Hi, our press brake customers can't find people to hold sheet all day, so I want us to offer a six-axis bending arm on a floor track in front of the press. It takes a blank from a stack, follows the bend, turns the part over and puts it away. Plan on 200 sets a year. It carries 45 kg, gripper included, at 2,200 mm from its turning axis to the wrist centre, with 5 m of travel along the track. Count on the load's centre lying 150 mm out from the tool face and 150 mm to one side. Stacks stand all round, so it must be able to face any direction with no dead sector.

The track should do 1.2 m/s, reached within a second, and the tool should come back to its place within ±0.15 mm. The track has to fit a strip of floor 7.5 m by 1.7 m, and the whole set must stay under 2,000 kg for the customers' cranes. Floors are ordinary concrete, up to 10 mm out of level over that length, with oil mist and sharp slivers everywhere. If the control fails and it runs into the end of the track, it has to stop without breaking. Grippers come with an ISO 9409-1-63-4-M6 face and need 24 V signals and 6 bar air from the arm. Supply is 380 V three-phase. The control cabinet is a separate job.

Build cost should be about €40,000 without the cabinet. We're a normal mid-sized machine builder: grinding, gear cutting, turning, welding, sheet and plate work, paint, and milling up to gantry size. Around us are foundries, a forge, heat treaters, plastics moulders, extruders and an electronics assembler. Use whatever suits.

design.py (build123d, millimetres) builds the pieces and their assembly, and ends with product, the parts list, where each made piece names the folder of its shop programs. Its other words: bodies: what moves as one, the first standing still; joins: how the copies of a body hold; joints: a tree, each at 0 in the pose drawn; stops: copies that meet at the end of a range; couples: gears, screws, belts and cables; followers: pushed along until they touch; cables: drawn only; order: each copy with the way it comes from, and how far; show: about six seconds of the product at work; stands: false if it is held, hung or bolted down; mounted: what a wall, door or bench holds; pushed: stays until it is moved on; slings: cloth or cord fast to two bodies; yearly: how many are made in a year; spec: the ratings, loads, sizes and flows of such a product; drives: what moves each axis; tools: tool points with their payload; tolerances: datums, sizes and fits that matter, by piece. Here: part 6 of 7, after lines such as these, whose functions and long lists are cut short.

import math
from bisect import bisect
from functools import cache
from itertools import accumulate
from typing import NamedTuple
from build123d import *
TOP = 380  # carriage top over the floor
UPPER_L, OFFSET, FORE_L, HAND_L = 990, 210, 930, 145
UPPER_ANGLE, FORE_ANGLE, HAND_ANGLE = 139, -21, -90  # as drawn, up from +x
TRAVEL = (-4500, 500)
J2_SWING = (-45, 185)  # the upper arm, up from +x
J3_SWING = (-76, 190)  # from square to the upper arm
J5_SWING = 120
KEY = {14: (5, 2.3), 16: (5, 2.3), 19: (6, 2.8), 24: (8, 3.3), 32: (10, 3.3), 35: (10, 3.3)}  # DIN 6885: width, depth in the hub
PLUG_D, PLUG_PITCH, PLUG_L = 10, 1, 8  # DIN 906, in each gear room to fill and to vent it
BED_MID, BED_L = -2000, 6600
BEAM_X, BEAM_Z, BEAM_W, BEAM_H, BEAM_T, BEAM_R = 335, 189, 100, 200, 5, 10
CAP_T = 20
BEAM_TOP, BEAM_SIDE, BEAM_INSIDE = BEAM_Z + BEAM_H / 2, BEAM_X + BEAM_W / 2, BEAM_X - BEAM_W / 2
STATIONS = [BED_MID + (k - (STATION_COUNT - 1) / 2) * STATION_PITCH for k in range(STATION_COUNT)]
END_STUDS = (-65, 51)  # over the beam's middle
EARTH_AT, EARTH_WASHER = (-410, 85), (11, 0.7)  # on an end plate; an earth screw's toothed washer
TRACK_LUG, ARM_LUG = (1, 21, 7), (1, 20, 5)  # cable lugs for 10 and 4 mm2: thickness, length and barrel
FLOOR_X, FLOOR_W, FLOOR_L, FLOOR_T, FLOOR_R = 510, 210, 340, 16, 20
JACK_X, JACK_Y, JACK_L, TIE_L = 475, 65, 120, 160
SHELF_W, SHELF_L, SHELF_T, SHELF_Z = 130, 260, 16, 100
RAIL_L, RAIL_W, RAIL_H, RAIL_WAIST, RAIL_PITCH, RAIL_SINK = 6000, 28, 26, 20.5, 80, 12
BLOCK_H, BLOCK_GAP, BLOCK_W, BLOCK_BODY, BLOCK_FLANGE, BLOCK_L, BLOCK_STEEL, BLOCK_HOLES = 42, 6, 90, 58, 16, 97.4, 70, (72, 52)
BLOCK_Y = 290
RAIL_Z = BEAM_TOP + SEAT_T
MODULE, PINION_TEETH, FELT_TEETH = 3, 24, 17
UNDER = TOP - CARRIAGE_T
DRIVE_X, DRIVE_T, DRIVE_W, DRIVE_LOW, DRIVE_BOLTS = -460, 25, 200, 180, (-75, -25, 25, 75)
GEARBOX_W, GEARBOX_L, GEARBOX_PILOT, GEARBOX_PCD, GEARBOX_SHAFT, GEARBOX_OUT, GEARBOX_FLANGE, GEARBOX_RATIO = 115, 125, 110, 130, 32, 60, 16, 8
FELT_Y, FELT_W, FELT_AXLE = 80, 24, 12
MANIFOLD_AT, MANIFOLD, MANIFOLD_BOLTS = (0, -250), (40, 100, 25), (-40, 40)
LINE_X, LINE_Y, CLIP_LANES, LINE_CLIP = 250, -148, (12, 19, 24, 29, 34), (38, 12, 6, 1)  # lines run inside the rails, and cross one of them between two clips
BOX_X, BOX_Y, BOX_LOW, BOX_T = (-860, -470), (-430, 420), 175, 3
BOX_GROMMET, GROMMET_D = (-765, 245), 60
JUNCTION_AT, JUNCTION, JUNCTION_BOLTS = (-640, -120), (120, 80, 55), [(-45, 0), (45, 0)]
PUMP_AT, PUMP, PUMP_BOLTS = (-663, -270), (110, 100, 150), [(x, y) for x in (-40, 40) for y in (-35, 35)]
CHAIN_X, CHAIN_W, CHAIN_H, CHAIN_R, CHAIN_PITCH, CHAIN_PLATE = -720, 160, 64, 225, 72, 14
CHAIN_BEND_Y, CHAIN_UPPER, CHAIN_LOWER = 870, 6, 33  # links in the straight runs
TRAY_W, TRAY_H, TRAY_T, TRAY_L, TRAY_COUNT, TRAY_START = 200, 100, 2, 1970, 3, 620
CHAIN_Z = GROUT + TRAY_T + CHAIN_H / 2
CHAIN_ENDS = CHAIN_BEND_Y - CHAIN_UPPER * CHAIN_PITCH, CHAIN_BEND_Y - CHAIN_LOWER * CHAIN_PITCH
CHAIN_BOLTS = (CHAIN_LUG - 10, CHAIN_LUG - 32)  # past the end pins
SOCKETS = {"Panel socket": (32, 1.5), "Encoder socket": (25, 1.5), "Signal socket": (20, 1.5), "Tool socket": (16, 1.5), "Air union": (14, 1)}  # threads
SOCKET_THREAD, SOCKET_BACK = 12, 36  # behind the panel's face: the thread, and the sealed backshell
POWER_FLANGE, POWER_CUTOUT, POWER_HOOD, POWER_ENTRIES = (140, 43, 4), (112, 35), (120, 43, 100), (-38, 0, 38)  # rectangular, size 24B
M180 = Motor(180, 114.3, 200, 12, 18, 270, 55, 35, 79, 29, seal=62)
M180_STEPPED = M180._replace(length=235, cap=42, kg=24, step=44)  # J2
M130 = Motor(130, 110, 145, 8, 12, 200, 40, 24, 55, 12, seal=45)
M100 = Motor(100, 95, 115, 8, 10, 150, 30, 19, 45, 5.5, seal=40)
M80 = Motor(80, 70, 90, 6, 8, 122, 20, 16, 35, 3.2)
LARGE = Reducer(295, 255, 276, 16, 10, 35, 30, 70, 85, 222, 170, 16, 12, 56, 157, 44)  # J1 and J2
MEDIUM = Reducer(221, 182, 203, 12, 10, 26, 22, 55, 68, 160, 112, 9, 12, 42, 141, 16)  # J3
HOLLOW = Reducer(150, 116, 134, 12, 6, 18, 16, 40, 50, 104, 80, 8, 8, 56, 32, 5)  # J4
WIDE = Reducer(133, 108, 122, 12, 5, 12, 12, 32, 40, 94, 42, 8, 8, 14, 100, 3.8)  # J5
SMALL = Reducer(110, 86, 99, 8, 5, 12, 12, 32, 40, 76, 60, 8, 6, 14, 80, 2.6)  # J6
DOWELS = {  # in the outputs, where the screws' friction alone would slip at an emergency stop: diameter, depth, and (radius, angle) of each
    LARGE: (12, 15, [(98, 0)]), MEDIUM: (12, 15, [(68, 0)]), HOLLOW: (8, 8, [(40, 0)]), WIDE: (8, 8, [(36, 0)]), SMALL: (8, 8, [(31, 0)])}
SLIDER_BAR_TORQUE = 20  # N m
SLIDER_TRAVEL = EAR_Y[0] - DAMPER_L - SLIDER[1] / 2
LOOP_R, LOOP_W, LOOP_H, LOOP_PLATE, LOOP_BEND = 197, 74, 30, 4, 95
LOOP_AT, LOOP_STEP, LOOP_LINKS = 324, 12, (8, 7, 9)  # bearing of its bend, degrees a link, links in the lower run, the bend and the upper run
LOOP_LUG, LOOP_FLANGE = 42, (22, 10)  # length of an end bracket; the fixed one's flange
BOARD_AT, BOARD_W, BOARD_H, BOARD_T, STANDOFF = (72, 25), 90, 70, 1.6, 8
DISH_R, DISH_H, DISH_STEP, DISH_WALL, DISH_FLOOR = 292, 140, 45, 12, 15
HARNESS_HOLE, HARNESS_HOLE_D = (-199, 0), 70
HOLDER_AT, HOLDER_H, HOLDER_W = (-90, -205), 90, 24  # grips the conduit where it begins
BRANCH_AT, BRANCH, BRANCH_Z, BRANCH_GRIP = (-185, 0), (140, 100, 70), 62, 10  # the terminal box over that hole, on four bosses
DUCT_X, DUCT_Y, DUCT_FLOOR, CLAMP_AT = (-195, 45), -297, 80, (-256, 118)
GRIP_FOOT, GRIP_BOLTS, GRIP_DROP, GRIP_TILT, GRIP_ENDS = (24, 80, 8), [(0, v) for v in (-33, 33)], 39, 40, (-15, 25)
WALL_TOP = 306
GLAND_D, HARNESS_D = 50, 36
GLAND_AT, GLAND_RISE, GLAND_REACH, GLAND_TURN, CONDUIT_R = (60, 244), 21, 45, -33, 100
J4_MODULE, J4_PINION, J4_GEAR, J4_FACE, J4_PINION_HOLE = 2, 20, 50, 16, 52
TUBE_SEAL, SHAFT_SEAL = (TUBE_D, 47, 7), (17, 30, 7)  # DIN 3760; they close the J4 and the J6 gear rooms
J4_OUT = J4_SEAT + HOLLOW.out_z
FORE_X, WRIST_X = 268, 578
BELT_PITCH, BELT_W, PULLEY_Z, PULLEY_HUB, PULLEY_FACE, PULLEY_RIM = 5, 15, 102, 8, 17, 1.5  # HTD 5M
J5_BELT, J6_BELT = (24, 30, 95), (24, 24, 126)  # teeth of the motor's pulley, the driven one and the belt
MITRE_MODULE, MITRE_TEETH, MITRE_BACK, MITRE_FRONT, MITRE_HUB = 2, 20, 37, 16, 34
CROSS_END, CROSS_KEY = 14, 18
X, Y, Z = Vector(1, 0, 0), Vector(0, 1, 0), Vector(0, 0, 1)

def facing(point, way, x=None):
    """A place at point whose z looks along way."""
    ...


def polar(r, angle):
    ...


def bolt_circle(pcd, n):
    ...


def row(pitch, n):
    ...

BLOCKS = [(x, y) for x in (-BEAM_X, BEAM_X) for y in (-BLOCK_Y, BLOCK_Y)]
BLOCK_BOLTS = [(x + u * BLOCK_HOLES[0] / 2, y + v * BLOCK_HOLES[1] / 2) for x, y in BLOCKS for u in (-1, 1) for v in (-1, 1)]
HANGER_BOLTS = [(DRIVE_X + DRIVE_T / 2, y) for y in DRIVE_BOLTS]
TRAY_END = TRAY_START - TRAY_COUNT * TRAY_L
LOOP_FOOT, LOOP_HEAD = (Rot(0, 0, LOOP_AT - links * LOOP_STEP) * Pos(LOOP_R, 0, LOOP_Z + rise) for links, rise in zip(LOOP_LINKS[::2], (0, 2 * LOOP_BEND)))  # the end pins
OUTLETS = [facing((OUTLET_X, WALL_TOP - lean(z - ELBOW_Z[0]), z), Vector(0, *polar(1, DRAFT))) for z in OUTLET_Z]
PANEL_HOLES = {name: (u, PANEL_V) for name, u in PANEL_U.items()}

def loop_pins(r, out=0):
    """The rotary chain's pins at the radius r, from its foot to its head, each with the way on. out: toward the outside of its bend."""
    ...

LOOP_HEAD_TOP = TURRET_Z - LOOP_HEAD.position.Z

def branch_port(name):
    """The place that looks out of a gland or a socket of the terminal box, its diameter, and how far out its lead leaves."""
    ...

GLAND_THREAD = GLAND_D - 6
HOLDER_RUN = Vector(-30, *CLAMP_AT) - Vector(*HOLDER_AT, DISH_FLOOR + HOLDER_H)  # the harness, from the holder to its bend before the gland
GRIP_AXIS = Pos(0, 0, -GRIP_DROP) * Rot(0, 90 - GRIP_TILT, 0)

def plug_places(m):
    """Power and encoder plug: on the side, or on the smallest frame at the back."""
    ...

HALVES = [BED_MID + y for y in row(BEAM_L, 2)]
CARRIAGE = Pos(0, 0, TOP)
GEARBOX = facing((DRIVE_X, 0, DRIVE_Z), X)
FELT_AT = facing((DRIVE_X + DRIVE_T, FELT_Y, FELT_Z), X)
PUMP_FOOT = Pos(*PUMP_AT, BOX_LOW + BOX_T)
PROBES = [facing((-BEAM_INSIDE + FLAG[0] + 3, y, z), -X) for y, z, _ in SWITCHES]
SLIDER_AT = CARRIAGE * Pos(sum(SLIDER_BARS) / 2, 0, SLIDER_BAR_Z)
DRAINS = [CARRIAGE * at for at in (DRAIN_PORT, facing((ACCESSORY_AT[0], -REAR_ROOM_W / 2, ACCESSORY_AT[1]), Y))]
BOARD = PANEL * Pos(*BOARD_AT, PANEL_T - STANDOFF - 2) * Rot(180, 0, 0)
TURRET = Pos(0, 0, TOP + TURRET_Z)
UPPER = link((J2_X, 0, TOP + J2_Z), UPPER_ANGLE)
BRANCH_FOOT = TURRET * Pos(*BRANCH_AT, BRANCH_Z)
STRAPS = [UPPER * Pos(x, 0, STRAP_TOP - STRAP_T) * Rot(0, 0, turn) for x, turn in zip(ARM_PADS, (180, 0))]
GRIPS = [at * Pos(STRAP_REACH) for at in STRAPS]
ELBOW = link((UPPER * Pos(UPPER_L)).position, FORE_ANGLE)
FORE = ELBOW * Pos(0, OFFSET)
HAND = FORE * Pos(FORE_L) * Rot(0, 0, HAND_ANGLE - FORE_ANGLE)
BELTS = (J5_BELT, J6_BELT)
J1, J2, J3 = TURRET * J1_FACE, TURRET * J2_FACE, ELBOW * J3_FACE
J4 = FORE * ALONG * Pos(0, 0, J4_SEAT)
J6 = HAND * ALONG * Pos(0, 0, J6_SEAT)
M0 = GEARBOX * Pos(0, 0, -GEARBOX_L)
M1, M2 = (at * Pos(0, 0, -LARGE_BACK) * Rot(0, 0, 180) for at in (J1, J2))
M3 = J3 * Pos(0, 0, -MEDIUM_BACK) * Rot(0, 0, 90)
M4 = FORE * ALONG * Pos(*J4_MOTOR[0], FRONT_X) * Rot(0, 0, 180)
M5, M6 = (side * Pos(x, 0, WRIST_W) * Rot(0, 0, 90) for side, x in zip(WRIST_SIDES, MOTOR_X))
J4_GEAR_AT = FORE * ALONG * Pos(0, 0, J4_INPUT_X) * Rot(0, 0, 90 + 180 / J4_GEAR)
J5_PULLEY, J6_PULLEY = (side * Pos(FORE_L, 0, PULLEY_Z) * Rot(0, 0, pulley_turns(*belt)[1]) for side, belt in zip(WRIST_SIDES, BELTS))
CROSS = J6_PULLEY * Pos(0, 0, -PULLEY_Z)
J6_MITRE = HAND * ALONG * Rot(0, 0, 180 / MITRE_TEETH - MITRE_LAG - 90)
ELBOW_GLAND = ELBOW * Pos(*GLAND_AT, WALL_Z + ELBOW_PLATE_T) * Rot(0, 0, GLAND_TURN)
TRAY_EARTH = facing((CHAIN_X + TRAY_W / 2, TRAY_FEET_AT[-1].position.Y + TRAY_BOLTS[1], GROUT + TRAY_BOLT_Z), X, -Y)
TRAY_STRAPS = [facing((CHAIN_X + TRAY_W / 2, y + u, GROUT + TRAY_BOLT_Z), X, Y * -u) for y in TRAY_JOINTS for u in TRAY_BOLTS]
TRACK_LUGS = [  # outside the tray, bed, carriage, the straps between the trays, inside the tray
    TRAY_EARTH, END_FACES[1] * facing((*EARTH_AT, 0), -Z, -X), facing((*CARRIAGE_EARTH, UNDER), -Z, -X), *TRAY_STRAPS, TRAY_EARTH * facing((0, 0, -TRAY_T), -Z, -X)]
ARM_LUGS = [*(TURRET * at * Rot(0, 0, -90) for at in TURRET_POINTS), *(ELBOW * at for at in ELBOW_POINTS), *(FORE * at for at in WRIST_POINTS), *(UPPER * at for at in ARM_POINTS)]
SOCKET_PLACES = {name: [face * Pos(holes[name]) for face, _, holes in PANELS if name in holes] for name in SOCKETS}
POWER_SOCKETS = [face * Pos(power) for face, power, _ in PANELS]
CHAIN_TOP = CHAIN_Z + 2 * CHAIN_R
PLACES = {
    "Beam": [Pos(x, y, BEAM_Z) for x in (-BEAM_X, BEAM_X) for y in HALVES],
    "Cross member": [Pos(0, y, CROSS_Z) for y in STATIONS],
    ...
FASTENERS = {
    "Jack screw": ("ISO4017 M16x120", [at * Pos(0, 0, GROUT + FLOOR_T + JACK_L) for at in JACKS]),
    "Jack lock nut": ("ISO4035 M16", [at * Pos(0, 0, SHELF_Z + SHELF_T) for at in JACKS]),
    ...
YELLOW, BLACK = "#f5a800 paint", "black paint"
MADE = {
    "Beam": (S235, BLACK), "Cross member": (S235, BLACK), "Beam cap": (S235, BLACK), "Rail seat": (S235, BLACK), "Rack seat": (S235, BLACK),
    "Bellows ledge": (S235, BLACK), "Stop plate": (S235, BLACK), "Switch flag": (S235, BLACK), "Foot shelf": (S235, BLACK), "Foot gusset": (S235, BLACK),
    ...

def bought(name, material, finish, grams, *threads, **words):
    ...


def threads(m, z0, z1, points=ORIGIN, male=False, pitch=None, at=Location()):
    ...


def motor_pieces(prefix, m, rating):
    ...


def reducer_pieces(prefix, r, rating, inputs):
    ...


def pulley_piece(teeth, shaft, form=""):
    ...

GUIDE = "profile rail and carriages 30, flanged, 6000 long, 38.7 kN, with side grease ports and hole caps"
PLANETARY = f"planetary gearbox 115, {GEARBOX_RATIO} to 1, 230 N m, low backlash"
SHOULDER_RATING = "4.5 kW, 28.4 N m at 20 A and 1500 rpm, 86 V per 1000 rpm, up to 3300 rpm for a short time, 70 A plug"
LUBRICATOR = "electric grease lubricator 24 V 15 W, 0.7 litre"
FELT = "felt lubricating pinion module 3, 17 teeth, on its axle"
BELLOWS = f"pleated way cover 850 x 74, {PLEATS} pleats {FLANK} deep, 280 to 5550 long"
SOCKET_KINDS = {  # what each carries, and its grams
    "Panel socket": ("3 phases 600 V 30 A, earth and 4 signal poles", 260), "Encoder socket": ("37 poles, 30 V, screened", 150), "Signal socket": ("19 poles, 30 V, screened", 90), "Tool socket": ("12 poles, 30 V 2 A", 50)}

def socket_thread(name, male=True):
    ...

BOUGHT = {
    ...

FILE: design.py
    "Earth lug": bought("ring cable lug M6, 10 mm2", "copper", "tin", 4), "Arm earth lug": bought("ring cable lug M6, 4 mm2", "copper", "tin", 2),
    "Earth screw": bought("earthing screw M6x12, steel, zinc-plated, hexagon socket 5, with captive toothed washer", "steel", "zinc steel", 6, threads(6, 0, EARTH_WASHER[1] - 12, male=True)),
    "Line clip": bought("one-screw saddle clip for five lines of 4 to 6 mm, zinc-plated", "steel", "zinc steel", 5),
    "Grease plug": bought("taper screw plug DIN906 M10x1, steel, hexagon socket 5", "steel", "zinc steel", 4, threads(PLUG_D, 0, -PLUG_L, male=True, pitch=PLUG_PITCH)),
    **{name: bought(f"hardened diamond locating pin, shank {d} p6 x {h}, head {d} f6 x {h}, steel", "bearing steel", "ground steel", 0.011 * d * d * h)
       for name, (d, h, _) in (("Output dowel", DOWELS[LARGE]), ("Wrist dowel", DOWELS[WIDE]))},
    **{name: bought("rotary shaft seal {} x {} x {}, type A, nbr".format(*size), "rubber NBR", "black rubber", grams) for name, size, grams in (("Tube seal", TUBE_SEAL, 14), ("Shaft seal", SHAFT_SEAL, 7))},
    "Rail": bought(GUIDE, "bearing steel", "ground steel", 4.47 * RAIL_L),
    "Runner block": bought(GUIDE, "bearing steel", "ground steel", 1090, threads(10, BLOCK_H, BLOCK_H - BLOCK_FLANGE, [(u - BLOCKS[0][0], v - BLOCKS[0][1]) for u, v in BLOCK_BOLTS[:4]])),
    "Rack": bought("gear rack module 3, 29 x 29, hardened and ground, quality 6, a matched set of 7 lengths of 100 teeth", "steel C45 hardened", "grey steel", 37800),
    **{name: bought("drag chain 64 x 160, radius 225, 49 links, with separators, strain-relief end brackets and their ties", "PA6-GF30", "#3a3b3d plastic", grams, *(
        threads(6, side * out, side * (CHAIN_W / 2 - CHAIN_PLATE - 2), [(y - u, z) for u in CHAIN_BOLTS], at=facing((0, 0, 0), X)) for side in (-1, 1)))
        for name, grams, y, z, out in (("Drag chain", 9400, CHAIN_ENDS[1], CHAIN_Z, TRAY_W / 2 - TRAY_T), ("Chain head", 160, 0, 0, CHAIN_W / 2))},
    "Rear bellows": bought(BELLOWS, "fabric", "#2b2b2e fabric", 9000), "Front bellows": bought(BELLOWS, "fabric", "#2b2b2e fabric", 9000),
    "Proximity switch": bought("inductive proximity switch M12, 24 V, 4 mm", "brass", "nickel", 30, threads(12, 0, -50, male=True, pitch=1)),
    "Grease manifold": bought("progressive grease distributor, 5 outlets", "aluminium", "aluminium", 300),
    "Gearbox case": bought(PLANETARY, "steel", "grey steel", 5200, threads(M130.m, -GEARBOX_L, 18 - GEARBOX_L, bolt_circle(M130.pcd, 4)), threads(8, 0, -GEARBOX_FLANGE, bolt_circle(GEARBOX_PCD, 4))),
    "Gearbox output": bought(PLANETARY, "alloy steel", "ground steel", 2200), "Gearbox input": bought(PLANETARY, "alloy steel", "ground steel", 500),
    "Felt axle": bought(FELT, "steel", "bright steel", 50, threads(8, 0, -14, male=True)), "Felt pinion": bought(FELT, "felt", "grey felt", 20),
    "Grommet": bought("rubber grommet 60, for 3 mm sheet", "rubber", "black rubber", 14),
    "Turret grommet": bought("rubber grommet 70, for a 15 mm wall", "rubber", "black rubber", 28),
    "Harness holder": bought("conduit clamp for 36 mm, on a swivel post with M8 stud", "PA6", "black plastic", 45, threads(8, 0, -12, male=True)),
    "Junction box": bought("sealed junction box 24 V with 6 keyed M12 sockets", "aluminium", "light grey paint", 450, threads(6, 0, 12, JUNCTION_BOLTS)),
    "Grease pump": bought(LUBRICATOR, "PA6", "light grey plastic", 1500, threads(6, 0, 12, PUMP_BOLTS)),
    "Grease reservoir": bought(LUBRICATOR, "PC", "#d9a441 plastic", 800), "Reservoir cap": bought(LUBRICATOR, "PP", "#b8342a plastic", 50),
    "Power socket": bought("modular rectangular connector size 24B with sealed backshell and three-entry hood, 500 V: 6 poles 70 A, 3 poles 40 A, 20 poles 16 A, 4 signal poles and earth", "aluminium", "grey paint", 700),
    **{name: bought(f"circular panel socket M{SOCKETS[name][0]} with sealed backshell and its plug, keyed, {poles}", "zinc", "nickel", grams, socket_thread(name)) for name, (poles, grams) in SOCKET_KINDS.items()},
    **{name: bought("push-in bulkhead union for 8 mm air tube, M14x1, 10 bar", "brass", "nickel", 25, socket_thread("Air union")) for name in ("Air union", "Air outlet")},
    **{f"{name} nut": bought(f"lock nut M{d}x{pitch}", "brass", "nickel", 0.75 * d, socket_thread(name, False)) for name, (d, pitch) in SOCKETS.items()},
    "User socket": bought("circular panel socket M16, keyed, 12 poles, 30 V 2 A", "zinc", "nickel", 20, threads(SOCKETS["Tool socket"][0], 0, -10, male=True, pitch=SOCKETS["Tool socket"][1])),
    "Harness gland": bought("conduit gland for 36 mm", "PA6", "black plastic", 40, threads(GLAND_THREAD, 0, -10, male=True, pitch=1.5)),
    "Elbow gland": bought("flat elbow conduit gland for 36 mm, split", "PA6", "black plastic", 70, threads(GLAND_THREAD, 0, -10, male=True, pitch=1.5)),
    "Gland nut": bought("conduit gland lock nut", "PA6", "black plastic", 8, threads(GLAND_THREAD, 0, 6, pitch=1.5)),
    "Hose guide": bought("hose guide ring 56 on an M6 stud", "PA6", "black plastic", 110, threads(6, 0, -10, male=True)),
    "Motor pulley": pulley_piece(J5_BELT[0], M80.shaft), **{f"{axis} pulley": pulley_piece(belt[1], CROSS_END, ", without flanges") for axis, belt in zip(("J5", "J6"), BELTS)},
    **{f"{axis} belt": bought(f"timing belt round-tooth 5 mm, 15 wide, endless, {BELT_PITCH * teeth} long, {teeth} teeth", "rubber", "black rubber", teeth / 4, flexible=True) for axis, (_, _, teeth) in zip(("J5", "J6"), BELTS)},
    "Cheek bearing inner": bought("deep groove ball bearing 6910-2RS, 50 x 72 x 12", "bearing steel", "ground steel", 45),
    "Cheek bearing outer": bought("deep groove ball bearing 6910-2RS, 50 x 72 x 12", "bearing steel", "ground steel", 85),
    "Shaft bearing inner": {"bought": "BEARING 6003"}, "Shaft bearing outer": {"bought": "BEARING 6003"},
    "Key": bought("parallel key DIN6885 A 5 x 5 x 18", "steel", "bright steel", 3), "Circlip": bought("external circlip DIN471 17", "spring steel", "blackened steel", 1, flexible=True),
    "Mitre gear": bought("mitre gear module 2, 20 teeth, hardened, bore 14, keyway", "alloy steel hardened", "blackened steel", 130, threads(5, MITRE_HUB / 2, CROSS_END / 2 + KEY[CROSS_END][1], at=facing((0, 0, MITRE_BACK - 7), X))),
    **motor_pieces("Large", M180, SHOULDER_RATING), **motor_pieces("J2", M180_STEPPED, f"stepped case, {SHOULDER_RATING}"), **motor_pieces("Medium", M130, "3 kW, 9.55 N m, 3000 rpm"),
    **motor_pieces("J4", M100, "1 kW, 3.18 N m, 3000 rpm"), **motor_pieces("Wrist", M80, "750 W, 2.39 N m, up to 4500 rpm"),
    **reducer_pieces("Large", LARGE, "3700 N m, 5000 N m of tilt", ["Large"]), **reducer_pieces("J3", MEDIUM, "1225 N m", ["J3"]),
    **reducer_pieces("J4", HOLLOW, "220 N m, bore 32, taper roller bearings for 1160 N m of tilt and 2300 at a stop", ["J4"]),
    **reducer_pieces("J5", WIDE, "220 N m", ["J5"]), **reducer_pieces("Wrist", SMALL, "122 N m", ["J6"]),
}
PLANNED = {
    "Beam cap": threads(20, 0, CAP_T, [(0, v) for v in END_STUDS]), "Foot shelf": threads(16, 0, SHELF_T, [(JACK_X - BEAM_SIDE, y) for y in (-JACK_Y, JACK_Y)]),
    "Floor plate": threads(16, 0, FLOOR_T, [(JACK_X - FLOOR_X, 0)])}
PIECES = {
    **{name: {"folder": name.lower().replace(" ", "_"), "material": material, "finish": finish, **({"threads": PLANNED[name]} if name in PLANNED else {})} for name, (material, finish) in MADE.items()},
    **BOUGHT,
    **{name: {"bought": size, **({"finish": "blackened steel"} if size.startswith("ISO4762") or name.startswith("End") else {})} for name, (size, _) in FASTENERS.items()},
    **{name: {"bought": FASTENERS[name][0], "finish": YELLOW} for name in ("J2 output screw", "J3 output screw", "Turret cover screw")},
    "Slider bar": {"bought": f"{FASTENERS['Slider bar'][0]} class 12.9, with thread lock, tightened to {SLIDER_BAR_TORQUE} N m only", "finish": "blackened steel"},
}


def places(name):
    return FASTENERS[name][1] if name in FASTENERS else PLACES.get(name, [None])


def every(*names):
    """The copies of these pieces; a name with a number is that copy alone."""
    return [copy for name in names for copy in ([name] if name[-1].isdigit() else [f"{name}-{k + 1}" for k in range(len(places(name)))])]


def some(name, start, end):
    return every(name)[start - 1 : end]


def arm_earth(start, end):
    """Lugs with their screws, which are counted on from the track's."""
    return some("Arm earth lug", start, end) + every("Earth screw")[-len(ARM_LUGS) :][start - 1 : end]


def still_parts(motor, k=1):
    return [f"{motor} motor {part}-{k}" for part in ("housing", "stator", "brake", "encoder", "seal") if f"{motor} motor {part}" in BOUGHT] + [f"{motor} motor plug-{2 * k - j}" for j in (1, 0)]


def case_parts(reducer, k=1):
    return [f"{reducer} reducer {part}-{k}" for part in ("case", "seal")] + [f"{reducer} reducer bearing-{2 * k - j}" for j in (1, 0)]


def axis(at):
    return Plane(at).z_dir


BODIES = {
    "bed": every("Beam"),
    "carriage": every(
        "Carriage plate", "Runner block", "Block screw", "Carriage frame", "Frame screw", "Rear bellows", "Front bellows", "Striker", "Hanger screw", "Switch bracket", "Switch screw", "Proximity switch", "Switch nut",
        "Grease manifold", "Manifold screw", "Line clip", "Line clip screw", "Block dowel", "Earth lug-3", "Earth screw-3", "Drive bracket", "Mesh shim", "Gearbox case", "Gearbox screw", "Track motor screw", "Felt axle",
        "Box arm", "Box arm screw", "Box shell", "Box lid", "Lid screw", "Box cover", "Box cover screw", "Box post screw", "Grommet",
        "Chain hood", "Hood screw", "Hood nut", "Chain head", "Chain head screw", "Junction box", "Grease pump", "Grease reservoir", "Reservoir cap", "Box floor screw", "Base", "Base dowel", "Base bolt", "Slider bar",
        "Crash damper", "Drain fitting", "Grease plug-11", "Shelf post", "Loop shelf", "Shelf screw", "Loop chain", "Loop foot screw",
        "Panel gasket", "Connector panel", "Panel screw", "Power socket-2", *(f"{name}{nut}-2" for name in PANEL_HOLES for nut in ("", " nut")), "Standoff", "Battery board", "Board screw", "Large reducer output-1", "J1 output screw")
    + some("Power socket screw", 5, 8) + some("Output dowel", 1, 1) + still_parts("Medium"),
    "slider": every("Stop slider"),
    "pinion": every("Track pinion", "Track pinion set screw", "Gearbox output"),
    "track rotor": every("Medium motor rotor-1", "Gearbox input"),
    "felt pinion": every("Felt pinion"),
    "turret": every("Turret", "Cable bracket", "Bracket screw", "Bracket bolt", "Turret grommet", "Harness holder", "Harness gland", "Gland nut-1", "J1 case screw", "J1 motor screw", "J2 case screw", "J2 motor screw")
    + every("Loop head", "Loop head screw", "Turret box", "Turret box screw", "Turret cover", "Turret cover screw")
    + arm_earth(1, 2) + some("Grease plug", 1, 4) + still_parts("Large") + still_parts("J2") + case_parts("Large") + case_parts("Large", 2),
    "J1 rotor": every("Large motor rotor-1", "Large reducer input-1", "J1 draw bolt"),
    "J2 rotor": every("J2 motor rotor", "Large reducer input-2", "J2 draw bolt"),
    "upper arm": every("Upper arm", "Stop cap", "Stop cap screw", "Large reducer output-2", "J2 output screw", "J3 reducer output", "J3 output screw") + some("Output dowel", 2, 3)
    + every("Clamp bracket", "Clamp bracket screw", "Conduit clamp", "Clamp screw") + arm_earth(6, 6) + some("Grease plug", 12, 19),
    "elbow": every(
        "Elbow housing", "User socket", "Air outlet", "Elbow plate", "Elbow plate screw", "Elbow gland", "Gland nut-2", "J3 case screw", "J3 motor screw", "Gear case", "Gear case dowel",
        "Gear case screw", "Cable tube", "J4 case screw", "J4 motor screw")
    + arm_earth(3, 4) + some("Grease plug", 5, 8) + still_parts("Medium", 2) + case_parts("J3") + still_parts("J4") + case_parts("J4"),
    "J3 rotor": every("Medium motor rotor-2", "J3 reducer input", "J3 draw bolt"),
    "J4 input": every("J4 gear", "J4 gear screw", "J4 reducer input"),
    "J4 rotor": every("J4 motor rotor", "J4 pinion", "J4 pinion set screw"),
    "forearm": every(
        "Forearm", "J4 flange", "Tube seal", "J4 reducer output", "J4 output screw", "Wrist dowel-3", "Clock dowel", "Forearm screw", "Hose guide", "Wrist housing", "Neck screw", "Wrist cover", "Cover screw", "Motor plate",
        "Motor plate screw", "Tension block", "Tension block screw", "Tension screw", "Wrist motor screw", "J5 case screw", "Bearing cap", "Cap screw", "Cheek bearing outer", "J5 belt", "J6 belt")
    + arm_earth(5, 5) + still_parts("Wrist") + still_parts("Wrist", 2) + case_parts("J5"),
    "J5 input": every("J5 pulley", "Driven pulley set screw-1", "J5 reducer input"),
    "J5 rotor": every("Wrist motor rotor-1", "Motor pulley-1", "Motor pulley set screw-1"),
    "hand": every("Hand", "J5 reducer output", "Wrist dowel-1", "J5 output screw", "Hand journal", "Journal screw", "Shaft seal", "Cheek bearing inner", "Shaft bearing outer", "J6 case screw")
    + some("Grease plug", 9, 10) + case_parts("Wrist"),
    "cross shaft": every("Cross shaft", "Key", "Circlip", "Shaft bearing inner", "J6 pulley", "Driven pulley set screw-2", "Mitre gear-1", "Mitre set screw-1"),
    "J6 input": every("J6 reducer input", "Mitre gear-2", "Mitre set screw-2"),
    "J6 rotor": every("Wrist motor rotor-2", "Motor pulley-2", "Motor pulley set screw-2"),
    "flange": every("Tool flange", "Wrist reducer output", "Wrist dowel-2", "J6 output screw"),
}


def beam_at(x, y):
    return f"Beam-{1 + 2 * (x > 0) + (y > BED_MID)}"


def nearest(name, y):
    return min(zip(every(name), places(name)), key=lambda pair: abs(pair[1].position.Y - y))[0]


ON_BEAMS = ("Wall rib", "Beam cap", "Rail seat", "Rack seat", "Bellows ledge", "Switch flag", "Foot shelf", "Foot back", "Foot rib")
JOINS = [
    *([beam_at(x, HALVES[0]), beam_at(x, HALVES[1]), "weld"] for x in (-BEAM_X, BEAM_X)),
    *([copy, beam_at(x, y), "weld"] for copy, y in zip(every("Cross member"), STATIONS) for x in (-BEAM_X, BEAM_X)),
    *([copy, beam_at(at.position.X, at.position.Y), "weld"] for name in ON_BEAMS for copy, at in zip(every(name), places(name))),
    *([copy, f"Foot shelf-{k // 2 * 2 + side}", "weld"] for name, side in (("Foot rib", 1), ("Foot gusset", 2)) for k, copy in enumerate(every(name))),
    *([copy, f"Foot back-{k // 2 + 1}", "weld"] for k, copy in enumerate(every("Foot gusset"))),
    *([copy, other, "weld"] for k, (copy, y) in enumerate(zip(every("Foot back"), STATIONS)) for other in (f"Foot shelf-{2 * k + 2}", nearest("Rack seat", y))),
    *([copy, nearest("Cross member", at.position.Y), "weld"] for name in ("Stop plate", "Wall rib") for copy, at in zip(every(name), places(name))),
    ["Box shell-1", "Box lid-1", "weld"], ["Tray bulkhead-1", f"Chain tray-{TRAY_COUNT}", "weld"],
    *([bellows, f"{frame}-{k}", "glue"] for k, bellows in ((1, "Rear bellows-1"), (2, "Front bellows-1")) for frame in ("End frame", "Carriage frame")),
    # The dampers are captive on the bars, and a blow presses them on the ears: the bond only keeps them from sliding about
    *([copy, "Base-1", "glue"] for copy in every("Crash damper")),
    # The round dowels are m6 in H7, the seals' rubber jackets are oversize and the standoffs clinch into the panel, but all are drawn at the size of their holes
    *([copy, seat_in, "press"] for copy, seat_in in zip(
      every("Output dowel", "Clock dowel", "Wrist dowel"), every("Base", "Upper arm", "Upper arm", "J4 flange", "Wrist housing", "Hand", "Tool flange", "J4 flange"))),
    *([copy, seat_in, "press"] for name, seat_in in (
      ("Base dowel", "Carriage plate-1"), ("Block dowel", "Carriage plate-1"), ("Gear case dowel", "Elbow housing-1"),
      ("Standoff", "Connector panel-1"), ("Cable tube", "Gear case-1"), ("Tube seal", "J4 flange-1"), ("Shaft seal", "Hand journal-1"),
      ("Cheek bearing inner", "Hand journal-1"), ("Cheek bearing outer", "Bearing cap-1"), ("Shaft bearing inner", "Cross shaft-1"), ("Shaft bearing outer", "Hand journal-1")) for copy in every(name)),
]


def hinge(name, on_body, at, way=None, moves=None, swing=None):
    return {"name": name, "type": "hinge", "on": on_body, "moves": moves or name, "at": at.position, "axis": way or axis(at), **({"range": swing} if swing else {})}


J3_DRAWN, J5_DRAWN = FORE_ANGLE - UPPER_ANGLE + 90, HAND_ANGLE - FORE_ANGLE
JOINTS = [
    {"name": "track", "type": "slide", "on": "bed", "moves": "carriage", "at": (0, 0, RAIL_Z + RAIL_H), "axis": Y, "range": TRAVEL},
    hinge("J1", "carriage", J1, Z, "turret", (-180, 180)),
    hinge("J2", "turret", J2, -Y, "upper arm", [a - UPPER_ANGLE for a in J2_SWING]),
    hinge("J3", "upper arm", J3, -Y, "elbow", [a - J3_DRAWN for a in J3_SWING]),
    hinge("J4", "elbow", J4, None, "forearm", (-180, 180)),
    hinge("J5", "forearm", HAND, -Y, "hand", (-J5_SWING - J5_DRAWN, J5_SWING - J5_DRAWN)),
    hinge("J6", "hand", J6, None, "flange", (-360, 360)),
    {"name": "J1 stop", "type": "slide", "on": "carriage", "moves": "slider", "at": SLIDER_AT.position, "axis": Y, "range": (-SLIDER_TRAVEL, SLIDER_TRAVEL)},
    hinge("pinion", "carriage", GEARBOX), hinge("track rotor", "carriage", M0), hinge("felt pinion", "carriage", FELT_AT),
    hinge("J1 rotor", "turret", M1, Z), hinge("J2 rotor", "turret", M2), hinge("J3 rotor", "elbow", M3), hinge("J4 input", "elbow", J4_GEAR_AT), hinge("J4 rotor", "elbow", M4),
    hinge("J5 input", "forearm", J5_PULLEY), hinge("J5 rotor", "forearm", M5), hinge("J6 input", "hand", J6_MITRE), hinge("cross shaft", "hand", CROSS), hinge("J6 rotor", "forearm", M6),
]


def couple(follows, drive, ratio, follower, driver, **words):
    return {"follows": follows, "drive": drive, **({"ratio": ratio} if ratio else {}), "between": [follower, driver], **words}


COUPLES = [
    couple("pinion", "track", -360 / (math.pi * MODULE * PINION_TEETH), "Track pinion-1", "Rack-1"),
    couple("felt pinion", "track", -360 / (math.pi * MODULE * FELT_TEETH), "Felt pinion-1", "Rack-1"),
    couple("track rotor", "pinion", GEARBOX_RATIO, "Gearbox input-1", "Gearbox output-1", unit=True),
    couple("J1 rotor", "J1", -LARGE.ratio, "Large reducer input-1", "Large reducer output-1", unit=True),
    couple("J2 rotor", "J2", LARGE.ratio, "Large reducer input-2", "Large reducer output-2", unit=True),
    couple("J3 rotor", "J3", -MEDIUM.ratio, "J3 reducer input-1", "J3 reducer output-1", unit=True),
    couple("J4 input", "J4", HOLLOW.ratio, "J4 reducer input-1", "J4 reducer output-1", unit=True),
    couple("J4 rotor", "J4 input", -J4_GEAR / J4_PINION, "J4 pinion-1", "J4 gear-1"),
    couple("J5 input", "J5", WIDE.ratio, "J5 reducer input-1", "J5 reducer output-1", unit=True),
    couple("J5 rotor", "J5 input", None, "Motor pulley-1", "J5 pulley-1", belt="J5 belt-1"),
    couple("J6 input", "J6", SMALL.ratio, "J6 reducer input-1", "Wrist reducer output-1", unit=True),
    couple("cross shaft", "J6 input", -1, "Mitre gear-1", "Mitre gear-2"),
    # The J6 motor also turns one for one with J5, as the hand carries the cross shaft round; a couple has one driver, so only the J6 drive names this
    couple("J6 rotor", "cross shaft", None, "Motor pulley-2", "J6 pulley-1", belt="J6 belt-1"),
]


def drive(joint, motor, k, rated, peak, speed, **words):
    return {"joint": joint, "by": [f"{motor} motor stator-{k}", f"{motor} motor rotor-{k}"], "rated": rated, "peak": peak, "speed": speed, "brake": True, **words}


# Rated: the motor's torque times the ratio and 0.8 (0.95 on the track), or the reducer's rating where that is less.
# The speeds are reached for a short time; the motors of J1 and J2 give their rated torque all day up to 57 degrees a second.
DRIVES = [
    drive("track", "Medium", 1, 2000, 6000, 1400), drive("J1", "Large", 1, 3560, 8900, 125), drive("J2", "J2", 1, 3560, 8900, 105), drive("J3", "Medium", 2, 1070, 3000, 125),
    drive("J4", "J4", 1, 200, 500, 215), drive("J5", "Wrist", 1, 220, 550, 165), drive("J6", "Wrist", 2, 122, 305, 230, **{"with": "J5"}),
]


# ======== Cables ========
def via(body_name, frame, *points):
    return [(body_name, (frame * Pos(p)).position) for p in points]


def cable(d, corners, finish="black rubber"):
    """A lead along corners, each rounded to four diameters where there is room."""
    ways = [(b - a).normalized() for (_, a), (_, b) in zip(corners, corners[1:])]
    legs = [(b - a).length for (_, a), (_, b) in zip(corners, corners[1:])]
    cuts = [0, *(4 * d * math.tan(math.radians(a.get_angle(b)) / 2) for a, b in zip(ways, ways[1:])), 0]
    room = [min(1, 0.97 * leg / (a + b or 1)) for leg, a, b in zip(legs, cuts, cuts[1:])]
    through = [[*corners[0], ways[0]]]
    for k, (name, point) in enumerate(corners[1:-1]):
        cut = cuts[k + 1] * min(room[k : k + 2])
        through += [[name, point - ways[k] * cut, ways[k]], [name, point + ways[k + 1] * cut, ways[k + 1]]] if cut > 0.5 else [[name, point, ways[k]]]
    return {"d": d, "finish": finish, "through": through + [[*corners[-1], ways[-1]]]}


def to_plug(body_name, at, m, k, run):
    """The straight end of a lead into a motor's power (0) or encoder (1) plug."""
    d = round(m.frame / 6)
    mouth = Pos(0, 0, 0.5 * d) if m is M80 else facing((2 * d, 0, 1.1 * d), X)
    return via(body_name, at * plug_places(m)[k] * mouth, (0, 0, run), (0, 0, 0))


HERE = Location()


def round_chain(lane):
    """Along the tray and round the drag chain to the hood."""
    x = CHAIN_X + lane
    bend = [(x, CHAIN_BEND_Y + u, CHAIN_Z + CHAIN_R + v) for u, v in (polar(CHAIN_R / math.cos(math.radians(15)), a) for a in range(-75, 90, 30))]
    return via("bed", HERE, (x, CHAIN_ENDS[1] - 400, CHAIN_Z), (x, CHAIN_ENDS[1], CHAIN_Z)) + via("carriage", HERE, *bend)


CHAIN_LANES = {"Signal socket": -57, "Panel socket": -44, "earth": -33, "Air union": -24, "Tool socket": -15, "Encoder socket": -2, "wrist trunk": 16, "J2 trunk": 35, "J1 trunk": 54}
TRUNKS = ("J1 trunk", "J2 trunk", "wrist trunk")  # the last serves J3 to J6
LEAD_D = {"Signal socket": 10, "Panel socket": 12, "Air union": 8, "Tool socket": 7, "Encoder socket": 14, **dict.fromkeys(TRUNKS, 17)}
BLUE, GREASE, EARTH = "#2f6fd0 plastic", "#d8d2b8 plastic", "#8fb32a plastic"
LEAD_FINISH = {**dict.fromkeys(LEAD_D, "black rubber"), "Air union": BLUE}


def socket_ends(name, k):
    """The place of a lead's socket on the bulkhead (0) or the base (1), and how far its back and its plug's mouth lie from the panel's face."""
    if name in TRUNKS:
        return POWER_SOCKETS[k] * Pos(POWER_ENTRIES[TRUNKS.index(name)] * (2 * k - 1), 0), -SOCKET_BACK, POWER_HOOD[2]
    return (SOCKET_PLACES[name][k], -SOCKET_THREAD, 16) if name == "Air union" else (SOCKET_PLACES[name][k], -SOCKET_BACK, 12 + 1.9 * SOCKETS[name][0])


def in_chain(name):
    """The same, from a bulkhead socket."""
    at, back, _ = socket_ends(name, 0)
    return via("bed", at, (0, 0, back), (0, 0, -200)) + via("bed", HERE, (CHAIN_X + CHAIN_LANES[name], TRAY_END + 700, at.position.Z)) + round_chain(CHAIN_LANES[name])


def to_panel(name):
    at, _, mouth = socket_ends(name, 1)
    return via("carriage", HERE, (CHAIN_X + CHAIN_LANES[name], at.position.Y, CHAIN_TOP)) + via("carriage", at, (0, 0, mouth + 80), (0, 0, mouth))


def into_box(name, z):
    """From the hood down through the lid's grommet."""
    return via("carriage", Pos(CHAIN_X + CHAIN_LANES[name], BOX_GROMMET[1]), (0, 0, CHAIN_TOP), (0, 0, z))


def from_lug(body_name, at, run=40):
    _, length, barrel_d = ARM_LUG if at in ARM_LUGS else TRACK_LUG
    return via(body_name, at * Pos(length, 0, barrel_d / 2 + 0.2), (0, 0, 0), (run, 0, 0))


HOLDER_CENTRE = Vector(*HOLDER_AT, DISH_FLOOR + HOLDER_H)
TURRET_SPLIT = HOLDER_CENTRE - HOLDER_RUN.normalized() * HOLDER_W  # where the harness begins
# In the rotary chain the trunks run as single cores and thin chain cables, side by side in two layers, so that none bends tighter than 8 diameters
LOOP_LAYERS = {  # by their distance from the chain's middle: each lead's socket and diameter, from the inner side out
    -6: [*[("J1 trunk", 6)] * 4, *[("J2 trunk", 6)] * 4, ("earth", 4), ("Tool socket", 7)],
    3: [("wrist trunk", 9), *[("wrist trunk", 10)] * 2, *[("Encoder socket", 10)] * 2, ("Air union", 8)]}


def joined(d, before, middle, after, finish):
    """A lead that follows the points of middle between two runs of corners."""
    return {"d": d, "finish": finish, "through": cable(d, before)["through"][:-1] + middle + cable(d, after)["through"][1:]}


def base_loop(out, k):
    """From a socket on the base through the rotary chain, which takes up J1, and up into the terminal box."""
    (name, d), sizes = LOOP_LAYERS[out][k], [size + 0.5 for _, size in LOOP_LAYERS[out]]
    lane, stagger = sum(sizes[:k]) + (sizes[k] - sum(sizes)) / 2, (9 * (k % 2) - 6 if out > 0 else 6 * (k % 2) + 12)
    at, back, _ = socket_ends("wrist trunk" if name == "earth" else name, 1)
    same = [j for j, (other, _) in enumerate(LOOP_LAYERS[out]) if other == name]
    start = at * Pos(row(d, len(same))[same.index(k)], 12 if name == "earth" else 0)
    before = via("carriage", start, (0, 0, back), (0, 0, -90)) + via("carriage", CARRIAGE * LOOP_FOOT, (lane, -LOOP_LUG - 35, -out), (lane, 0, -out))
    middle = [["carriage" if j <= LOOP_LINKS[0] else "turret", pin + Z * TOP, way] for j, (pin, way) in enumerate(loop_pins(LOOP_R + lane, out))]
    hole = TURRET * Pos(HARNESS_HOLE[0] - 0.6 * lane, HARNESS_HOLE[1] + stagger)
    after = via("turret", CARRIAGE * LOOP_HEAD, (lane, 0, out), (lane, -LOOP_LUG - 15, out)) + via("turret", hole, (0, 0, out - LOOP_HEAD_TOP))
    if name == "earth":
        return joined(d, before, middle, after + via("turret", hole, (0, 0, 45), (0, 22, 45)) + from_lug("turret", ARM_LUGS[0], 12)[::-1], EARTH)
    return joined(d, before, middle, after + via("turret", hole, (0, 0, BRANCH_Z - 8)), LEAD_FINISH[name])


def from_branch(name, run):
    """The straight start of a lead out of the terminal box."""
    at, _, mouth = branch_port(name)
    return via("turret", BRANCH_FOOT * at, (0, 0, mouth), (0, 0, mouth + run))


SHOULDER_LEADS = (("power", 17), ("encoder", 9))
ELBOW_LEADS = {  # diameter, and place in the bundle under the elbow's gland
    "J3 power": (11, -7, 0), "J3 encoder": (7, -8, -10), "J4 power": (8, 0, -9), "J4 encoder": (6, 7, -12), "J5 power": (7, 10, 4), "J5 encoder": (5, 3, 4), "J6 power": (7, 10, -4), "J6 encoder": (5, 3, -2),
    "earth": (4, 6, 10), "Tool socket": (7, 0, 10), "Air union": (8, -8, 10)}
HARNESS_END = GLAND_REACH - 5


def through_window(name, z):
    """From the harness's end round the gland and into the elbow housing."""
    return via("elbow", ELBOW_GLAND, (HARNESS_END, 0, GLAND_RISE), (0, 0, GLAND_RISE)) + via("elbow", ELBOW * Pos(GLAND_AT), (*ELBOW_LEADS[name][1:], z))


def to_outlet(name, at, back):
    return through_window(name, at.position.Z) + via("elbow", ELBOW * at, (0, 0, GLAND_AT[1] - WALL_TOP), (0, 0, back))


def to_wrist(u, v):
    """Through the J4 bore to the wrist's neck."""
    return via("elbow", ELBOW, (105, OFFSET + u, v), (J4_OUT, OFFSET + u, v)) + via("forearm", FORE, (WRIST_X, u, v))


LINE_Z = UNDER - LINE_CLIP[2] / 2
JUNCTION_TOP = BOX_LOW + BOX_T + JUNCTION[2]
PORT_Z = UNDER - MANIFOLD[2] / 2
BLOCK_PORT = (BEAM_X - BLOCK_BODY / 2, BLOCK_Y - (BLOCK_L + BLOCK_STEEL) / 4, UNDER - 10)  # in the side of an end cap
LANES_Y = [LINE_Y + lane - CLIP_LANES[0] for lane in CLIP_LANES]  # the feed, three switch leads and the felt pinion's line


def from_port(side, v):
    x, y = MANIFOLD_AT
    return via("carriage", HERE, (x + side * (MANIFOLD[0] / 2 + 10), y + v, PORT_Z), (x + side * (MANIFOLD[0] / 2 + 50), y + v, PORT_Z))


def to_block(side, way, *corners):
    x, y, z = BLOCK_PORT
    return via("carriage", HERE, *((side * u, v, w) for u, v, w in (*corners, (LINE_X, way * y, z), (x, way * y, z))))


def to_junction(u, v, z):
    return via("carriage", Pos(*JUNCTION_AT), (u, v, z), (u, v, JUNCTION_TOP))


def through_clamp(k, *along):
    return via("upper arm", GRIPS[k] * GRIP_AXIS, *((0, 0, z) for z in along))


# Two lengths of conduit, each gripped at both ends, take up J2 and J3 as free loops; neither slides, touches a casting or bends tighter than R 75.
# Between the two clamps the leads lie still, in a braided sleeve. The harness has plugs at both ends and is changed whole
SHOULDER_LOOP = cable(HARNESS_D, (
    via("turret", TURRET, TURRET_SPLIT, HOLDER_CENTRE + HOLDER_RUN, (175, *CLAMP_AT), (285, -310, 220)) + via("upper arm", UPPER, (-40, 25, 310))
    + through_clamp(0, 130, GRIP_ENDS[0] - 5)), "white plastic")
SLEEVE = cable(24, through_clamp(0, GRIP_ENDS[0] - 5, -56) + through_clamp(1, -56, GRIP_ENDS[0] - 5), "white plastic")
# The white wrap ends short of the gland, where the conduit must pass under the upper arm
ELBOW_BOW = cable(HARNESS_D, via("elbow", ELBOW_GLAND * Pos(GLAND_REACH, 0, GLAND_RISE), (0, 0, 2 * CONDUIT_R), (CONDUIT_R, 0, 2 * CONDUIT_R), (CONDUIT_R, 0, 0), (HARNESS_END - GLAND_REACH, 0, 0)), "black plastic")
ELBOW_LOOP = cable(HARNESS_D, (
    through_clamp(1, GRIP_ENDS[0] - 5, 150) + via("elbow", UPPER, (1100, 30, 345)) + via("elbow", ELBOW_GLAND * Pos(GLAND_REACH, 0, GLAND_RISE + 2 * CONDUIT_R), (-80, 0, 0), (0, 0, 0))), "white plastic")
del ELBOW_LOOP["through"][2:4]  # over the pocket the loop finds its own curve

HARNESS = SHOULDER_LOOP["through"] + SLEEVE["through"][1:-1] + ELBOW_LOOP["through"] + ELBOW_BOW["through"][1:]
INTO_HARNESS = via("turret", TURRET, TURRET_SPLIT - HOLDER_RUN / 4, TURRET_SPLIT)


def in_harness(d, plug, after, finish="black rubber"):
    """A lead that runs unbroken from its plug on the terminal box through the harness."""
    return joined(d, from_branch(plug, 25) + INTO_HARNESS, HARNESS, after, finish)


def motor_lead(name, z, after):
    return in_harness(ELBOW_LEADS[name][0], name.split()[1], through_window(name, z) + after)


# The cabinet (left out) holds the 380 V three-phase isolator, seven servo drives, the 24 V supply and the two-channel stop relay, which takes the drives' torque off and drops the brakes.
# 380 V rails, one drive each, rated and peak current: track 8 and 24 A, J1 and J2 20 and 63 A, J3 8 and 24 A, J4 3 and 9 A, J5 and J6 2.2 and 7 A.
# 24 V rail, 10 A: seven spring-applied brakes (0.4 to 1 A, each from its drive's brake output, in its motor's power lead), three track switches, the lubricator, and 2 A for the gripper.
# 5 V rail, 1 A: seven absolute encoders, each on its drive's encoder input. 3.6 V, 1 mA: two lithium cells on the battery board keep the arm's encoders counting.
# Panel socket: track motor and brake. Signal socket: junction box, and from it the track encoder, the home and overtravel switches (stop relay inputs) and the lubricator.
# Power sockets: three trunks with motors and brakes: J1 and J2 each 6 mm2 (28 A in the tray at 40 C) on 70 A poles; J3 1.5 mm2 on 40 A poles, with J4 to J6 0.75 mm2 on 16 A poles.
# Encoder sockets: the arm's encoders; the battery board feeds the base's.
# Turret box: the rotary chain's leads end on its terminals. J1 and J2 (6 mm2) leave through glands, and the harness for J3 to J6 and the gripper is plugged in.
# Tool sockets and air unions: 24 V, four outputs, four inputs and 6 bar for the gripper, as far as the outlets on the elbow; the gripper's own hose and lead go on from there through the hose guide
# Earth: each motor by a core of its power lead. The cabinet's earth lands on the tray's screw and goes on to bed, the other trays and carriage (10 mm2); from the base's power socket it goes on to turret, upper arm, elbow and wrist (4 mm2)
CABLES = [
    cable(12, in_chain("Panel socket") + into_box("Panel socket", 325) + to_plug("carriage", M0, M130, 0, 46)),
    cable(10, in_chain("Signal socket") + into_box("Signal socket", 325) + via("carriage", HERE, (-800, 120, 325), (-800, JUNCTION_AT[1], 325)) + to_junction(-20, 0, 325)),
    *(cable(LEAD_D[name], in_chain(name) + to_panel(name), LEAD_FINISH[name]) for name in (*TRUNKS, *PANEL_HOLES)),
    cable(7, to_plug("carriage", M0, M130, 1, 40)[::-1] + via("carriage", HERE, (-765, JUNCTION_AT[1] + 25, 330)) + to_junction(-20, 25, 330)),
    cable(5, via("carriage", PUMP_FOOT, (0, PUMP[1] / 2, 110)) + to_junction(-20, -25, 288)),
    *(cable(4, via("carriage", probe, (0, 0, -50), (0, 0, -85 - 8 * k)) + via("carriage", HERE, (-157 + 8 * k, y, 290), (-200, y, LINE_Z), (-570, y, LINE_Z)) + to_junction(20, 25 * k - 25, 310))
      for k, (probe, y) in enumerate(zip(PROBES, LANES_Y[1:]))),
    cable(4, via("carriage", BOARD, (35, 0, BOARD_T), (35, 0, 70)) + via("carriage", SOCKET_PLACES["Encoder socket"][1], (0, 6, -80), (0, 6, -SOCKET_BACK)), "red plastic"),
    *(cable(d, from_branch(f"J1 {kind}", 90 - 10 * k) + to_plug("turret", M1, M180, k, 110 - 10 * k), "light grey plastic") for k, (kind, d) in enumerate(SHOULDER_LEADS)),
    *(cable(d, from_branch(f"J2 {kind}", 80 + 22 * k) + via("turret", TURRET, (20, 165, 150 + 25 * k)) + to_plug("turret", M2, M180_STEPPED, k, 90), "light grey plastic") for k, (kind, d) in enumerate(SHOULDER_LEADS)),
    *(in_harness(LEAD_D[name], name, to_outlet(name, at, back), LEAD_FINISH[name]) for name, at, back in zip(("Tool socket", "Air union"), OUTLETS, (-10, -SOCKET_THREAD))),
    *(motor_lead(name, 5, via("elbow", ELBOW, (-45 - 15 * k, 235, 0), (-110 - 20 * k, 150, -90)) + to_plug("elbow", M3, M130, k, 70 + 20 * k)) for k, name in enumerate(("J3 power", "J3 encoder"))),
    *(motor_lead(name, 15, via("elbow", ELBOW, (60 - 40 * k, 142, 0), (100 - 140 * k, 125, -70), (100 - 140 * k, 130, -150)) + to_plug("elbow", M4, M100, k, 46)) for k, name in enumerate(("J4 power", "J4 encoder"))),
    *(motor_lead(name, 5 - 10 * k, to_wrist(5, 5 - 10 * k) + via("forearm", FORE, (622, 47, -12 * k), (660, 50, -15 - 12 * k), (715 - 20 * k, 50, -30 - 12 * k), (740 - 20 * k, 44, -62)) + to_plug("forearm", M5, M80, k, 30))
      for k, name in enumerate(("J5 power", "J5 encoder"))),
    *(motor_lead(name, 5 - 10 * k, to_wrist(-5, 5 - 10 * k) + via("forearm", FORE, (628, -12 - 14 * k, 22), (642 - 10 * k, -16 - 8 * k, 62)) + to_plug("forearm", M6, M80, k, 28))
      for k, name in enumerate(("J6 power", "J6 encoder"))),
    *(base_loop(out, k) for out, leads in LOOP_LAYERS.items() for k in range(len(leads))),
    cable(6, from_lug("bed", TRACK_LUGS[0]) + from_lug("bed", TRACK_LUGS[1])[::-1], EARTH),
    *(cable(6, from_lug("bed", start)[:1] + from_lug("bed", end)[:1], EARTH) for start, end in zip(TRAY_STRAPS[::2], TRAY_STRAPS[1::2])),
    cable(6, from_lug("bed", TRACK_LUGS[-1]) + via("bed", TRAY_EARTH, (-300, 0, -TRAY_W / 2 + CHAIN_LANES["earth"])) + round_chain(CHAIN_LANES["earth"]) + into_box("earth", 335) + from_lug("carriage", TRACK_LUGS[2])[::-1], EARTH),
    joined(4, from_branch("power", 25) + INTO_HARNESS, SHOULDER_LOOP["through"], through_clamp(0, GRIP_ENDS[0] - 5, -50) + from_lug("upper arm", ARM_LUGS[5], 55)[::-1], EARTH),
    joined(4, from_lug("turret", ARM_LUGS[1], 20) + INTO_HARNESS, HARNESS, through_window("earth", 22) + via("elbow", ELBOW, (-70, GLAND_AT[1], 22)) + from_lug("elbow", ARM_LUGS[3], 30)[::-1], EARTH),
    cable(4, from_lug("elbow", ARM_LUGS[2]) + via("elbow", ELBOW, (-60, OFFSET, 0)) + to_wrist(0, 0) + via("forearm", FORE, (622, -45, 0), (660, -50, -20), (722, -50, -50)) + from_lug("forearm", ARM_LUGS[4], 22)[::-1], EARTH),
    SHOULDER_LOOP, SLEEVE, ELBOW_LOOP, ELBOW_BOW,
    cable(6, from_port(-1, 20) + via("carriage", HERE, (-180, LINE_Y, LINE_Z), (-560, LINE_Y, LINE_Z), (-560, LINE_Y, 278)) + via("carriage", PUMP_FOOT, (PUMP[0] / 2 + 48, 0, 100), (PUMP[0] / 2, 0, 100)), GREASE),
    *(cable(4, from_port(side, -20) + to_block(side, -1), GREASE) for side in (-1, 1)),
    *(cable(4, from_port(side, 0) + to_block(side, 1, (LINE_X, -200, PORT_Z), (LINE_X, -100, PORT_Z), (LINE_X, -40, LINE_Z), (LINE_X, 60, LINE_Z)), GREASE) for side in (-1, 1)),
    cable(4, from_port(1, 20) + via("carriage", HERE, (70, LANES_Y[-1], LINE_Z), (-490, LANES_Y[-1], LINE_Z), (-490, FELT_Y, 335)) + via("carriage", FELT_AT, (0, 0, -DRIVE_T - 30), (0, 0, -14)), GREASE),
    cable(10, via("carriage", DRAINS[0], (0, 0, 4), (0, 0, 100)) + via("carriage", DRAINS[1], (0, 0, 90), (0, 0, 4)), GREASE),
]


# ======== Order of assembly ========
def put(names, way, travel):
    return [{"put": [copy for name in names for copy in ([name] if name.startswith("@") else every(name))], "from": way, "travel": travel}]


def first(*names):
    return [{"put": every(*names)}]


def group(name, steps, way, travel):
    return [{"group": name, "steps": steps}, *put([f"@{name}"], way, travel)]


def driven(name, chosen=slice(None), travel=None, sign=1):
    """The copies of a piece go in along their own axes, all that come from one side in one step."""
    sides = {}
    for copy, at in list(zip(every(name), places(name)))[chosen]:
        sides.setdefault(tuple(round(sign * v, 6) for v in axis(at)), []).append(copy)
    length = float((FASTENERS[name][0] + "x20").split("x")[1]) if name in FASTENERS else 30
    return [step for way, same in sides.items() for step in put(same, way, travel or max(length, 20) + 10)]


def past(name, travel, middle):
    """Screws that come in from the side, under an overhang, and then along their axes."""
    sides = [(copy, axis(at), axis(at).cross(at.position - middle.position).cross(axis(at)).normalized()) for copy, at in zip(every(name), places(name))]
    return [{"put": [copy], "path": [way * travel, out * 150]} for copy, way, out in sides]


def sided(name, travel, sign=1):
    """From the left and from the right of the track, one copy after the other."""
    return [step for copy, at in zip(every(name), places(name)) for step in put([copy], X * math.copysign(1, sign * at.position.X), travel)]


def one_by_one(name, way, travel):
    return [step for copy in every(name) for step in put([copy], way, travel)]


def earthed(k):
    """The track's earth points come first, and then the arm's."""
    track = len(TRACK_LUGS) - 1
    return (driven("Earth lug", slice(k, k + 1)) if k < track else driven("Arm earth lug", slice(k - track, k - track + 1))) + driven("Earth screw", slice(k, k + 1))


def sockets(k, names):
    """On the bulkhead (0) or the base's panel (1)."""
    one = slice(k, k + 1)
    return [step for name in names for step in driven(name, one, 50) + driven(f"{name} nut", one, 60)] + driven("Power socket", one, 50) + driven("Power socket screw", slice(4 * k, 4 * k + 4))


def motor_unit(motor, k=1):
    return still_parts(motor, k) + [f"{motor} motor rotor-{k}"]


def reducer_unit(reducer, k, shaft):
    return case_parts(reducer, k) + [f"{reducer} reducer output-{k}", shaft]


def axial_drive(joint, at, reducer, k, motor, between=()):
    """The input gear is bolted on the motor's shaft on the bench, and goes in with the motor. between: steps that the motor would hinder."""
    n, unit = int(joint[1]) - 1, first(*motor) + put([f"{reducer} reducer input-{k}"], axis(at), 100) + driven(f"{joint} draw bolt")
    return (
        group(f"{joint} reducer", first(*case_parts(reducer, k), f"{reducer} reducer output-{k}"), axis(at), 160) + driven(f"{joint} case screw") + list(between)
        + group(f"{joint} motor", unit, -axis(at), 500) + driven(f"{joint} motor screw", travel=500) + driven("Grease plug", slice(2 * n, 2 * n + 2)))


def wrist_motor(k):
    """The belt is hung on the motor's pulley and goes in with it, sliding on to the driven pulley, which has no flanges."""
    side, at = slice(k - 1, k), (M5, M6)[k - 1]
    unit = (
        first(*motor_unit("Wrist", k)) + put([f"Motor plate-{k}"], axis(at), 50) + driven("Wrist motor screw", slice(4 * k - 4, 4 * k), 16)
        + put([f"Motor pulley-{k}"], axis(at), 40) + driven("Motor pulley set screw", side) + put([f"J{k + 4} belt"], axis(at), 40))
    return (
        put([f"J{k + 4} pulley"], axis(at), 40) + driven("Driven pulley set screw", side) + group(f"tensioner {k}", first(f"Tension block-{k}") + driven("Tension screw", side), axis(at), 20)
        + driven("Tension block screw", slice(2 * k - 2, 2 * k)) + group(f"wrist motor {k}", unit, axis(at), 170) + driven("Motor plate screw", slice(4 * k - 4, 4 * k)))


def arm_clamp(k):
    """Clamp and bracket go down into a pocket together, and slide in under the wall."""
    unit = first(f"Clamp bracket-{k}") + put([f"Conduit clamp-{k}"], Y, 30) + driven("Clamp screw", slice(2 * k - 2, 2 * k), 16)
    return [{"group": f"arm clamp {k}", "steps": unit}, {"put": [f"@arm clamp {k}"], "path": [Plane(STRAPS[k - 1]).x_dir * 150, -Y * 120]}]


FORWARD = axis(J4)
BED_STEPS = (
    first("Beam-1") + put(["Beam-2"], Y, 50) + put(["Cross member"], X, 50) + put(["Beam-3"], X, 50) + put(["Beam-4"], X, 50) + driven("Beam cap") + one_by_one("Rail seat", Z, 50)
    + put(["Wall rib"], Z, 150) + sided("Foot shelf", 60) + put(["Foot back"], -X, 150) + put(["Foot gusset"], Z, 200) + put(["Rack seat"], -X, 150) + sided("Bellows ledge", 60) + put(["Foot rib"], X, 150)
    + put(["Stop plate"], Z, 250) + put(["Switch flag"], X, 50)
    + driven("Jack lock nut") + driven("Jack screw"))
DRIVE_STEPS = (
    first("Drive bracket") + put(["Mesh shim"], Z, 20) + put(["Felt axle", "Felt pinion"], X, 30)
    + group("gearbox", first("Gearbox case", "Gearbox output", "Gearbox input") + put(["Track pinion"], X, 60) + driven("Track pinion set screw"), -X, 90)
    + driven("Gearbox screw") + put(motor_unit("Medium"), -X, 70) + driven("Track motor screw"))
CARRIAGE_STEPS = (
    first("Carriage plate") + put(["Striker", "Switch bracket", "Grease manifold"], -Z, 40) + driven("Hanger screw", slice(len(HANGER_BOLTS), None)) + driven("Switch screw") + driven("Manifold screw")
    + put(["Proximity switch"], X, 60) + put(["Switch nut"], X, 40) + earthed(2) + driven("Base dowel") + driven("Block dowel") + driven("Line clip") + driven("Line clip screw"))
BOX_STEPS = (
    first("Box shell") + put(["Box lid"], Z, 30) + put(["Junction box"], X, 250) + put(["Grease pump", "Grease reservoir", "Reservoir cap"], -Y, 250) + driven("Box floor screw")
    + put(["Grommet"], Z, 20) + put(["Chain hood"], Z, 20) + driven("Hood screw") + driven("Hood nut"))
PANEL_STEPS = first("Connector panel") + driven("Standoff", sign=-1) + sockets(1, PANEL_HOLES) + put(["Battery board"], X, 20) + driven("Board screw")
BASE_STEPS = (
    first("Base") + driven("Output dowel", slice(1)) + put(["Crash damper"], Z, 70) + put(["Stop slider"], Z, 70) + driven("Slider bar") + driven("Drain fitting", slice(1), 280) + [{"put": ["Drain fitting-2"], "path": [Y * 70, -X * 80]}]
    + driven("Grease plug", slice(10, 11)) + driven("Shelf post", travel=250) + put(["Loop shelf"], Z, 100) + driven("Shelf screw")
    + [{"put": every("Loop chain", "Loop head"), "in_place": "threaded"}] + driven("Loop foot screw", travel=250))
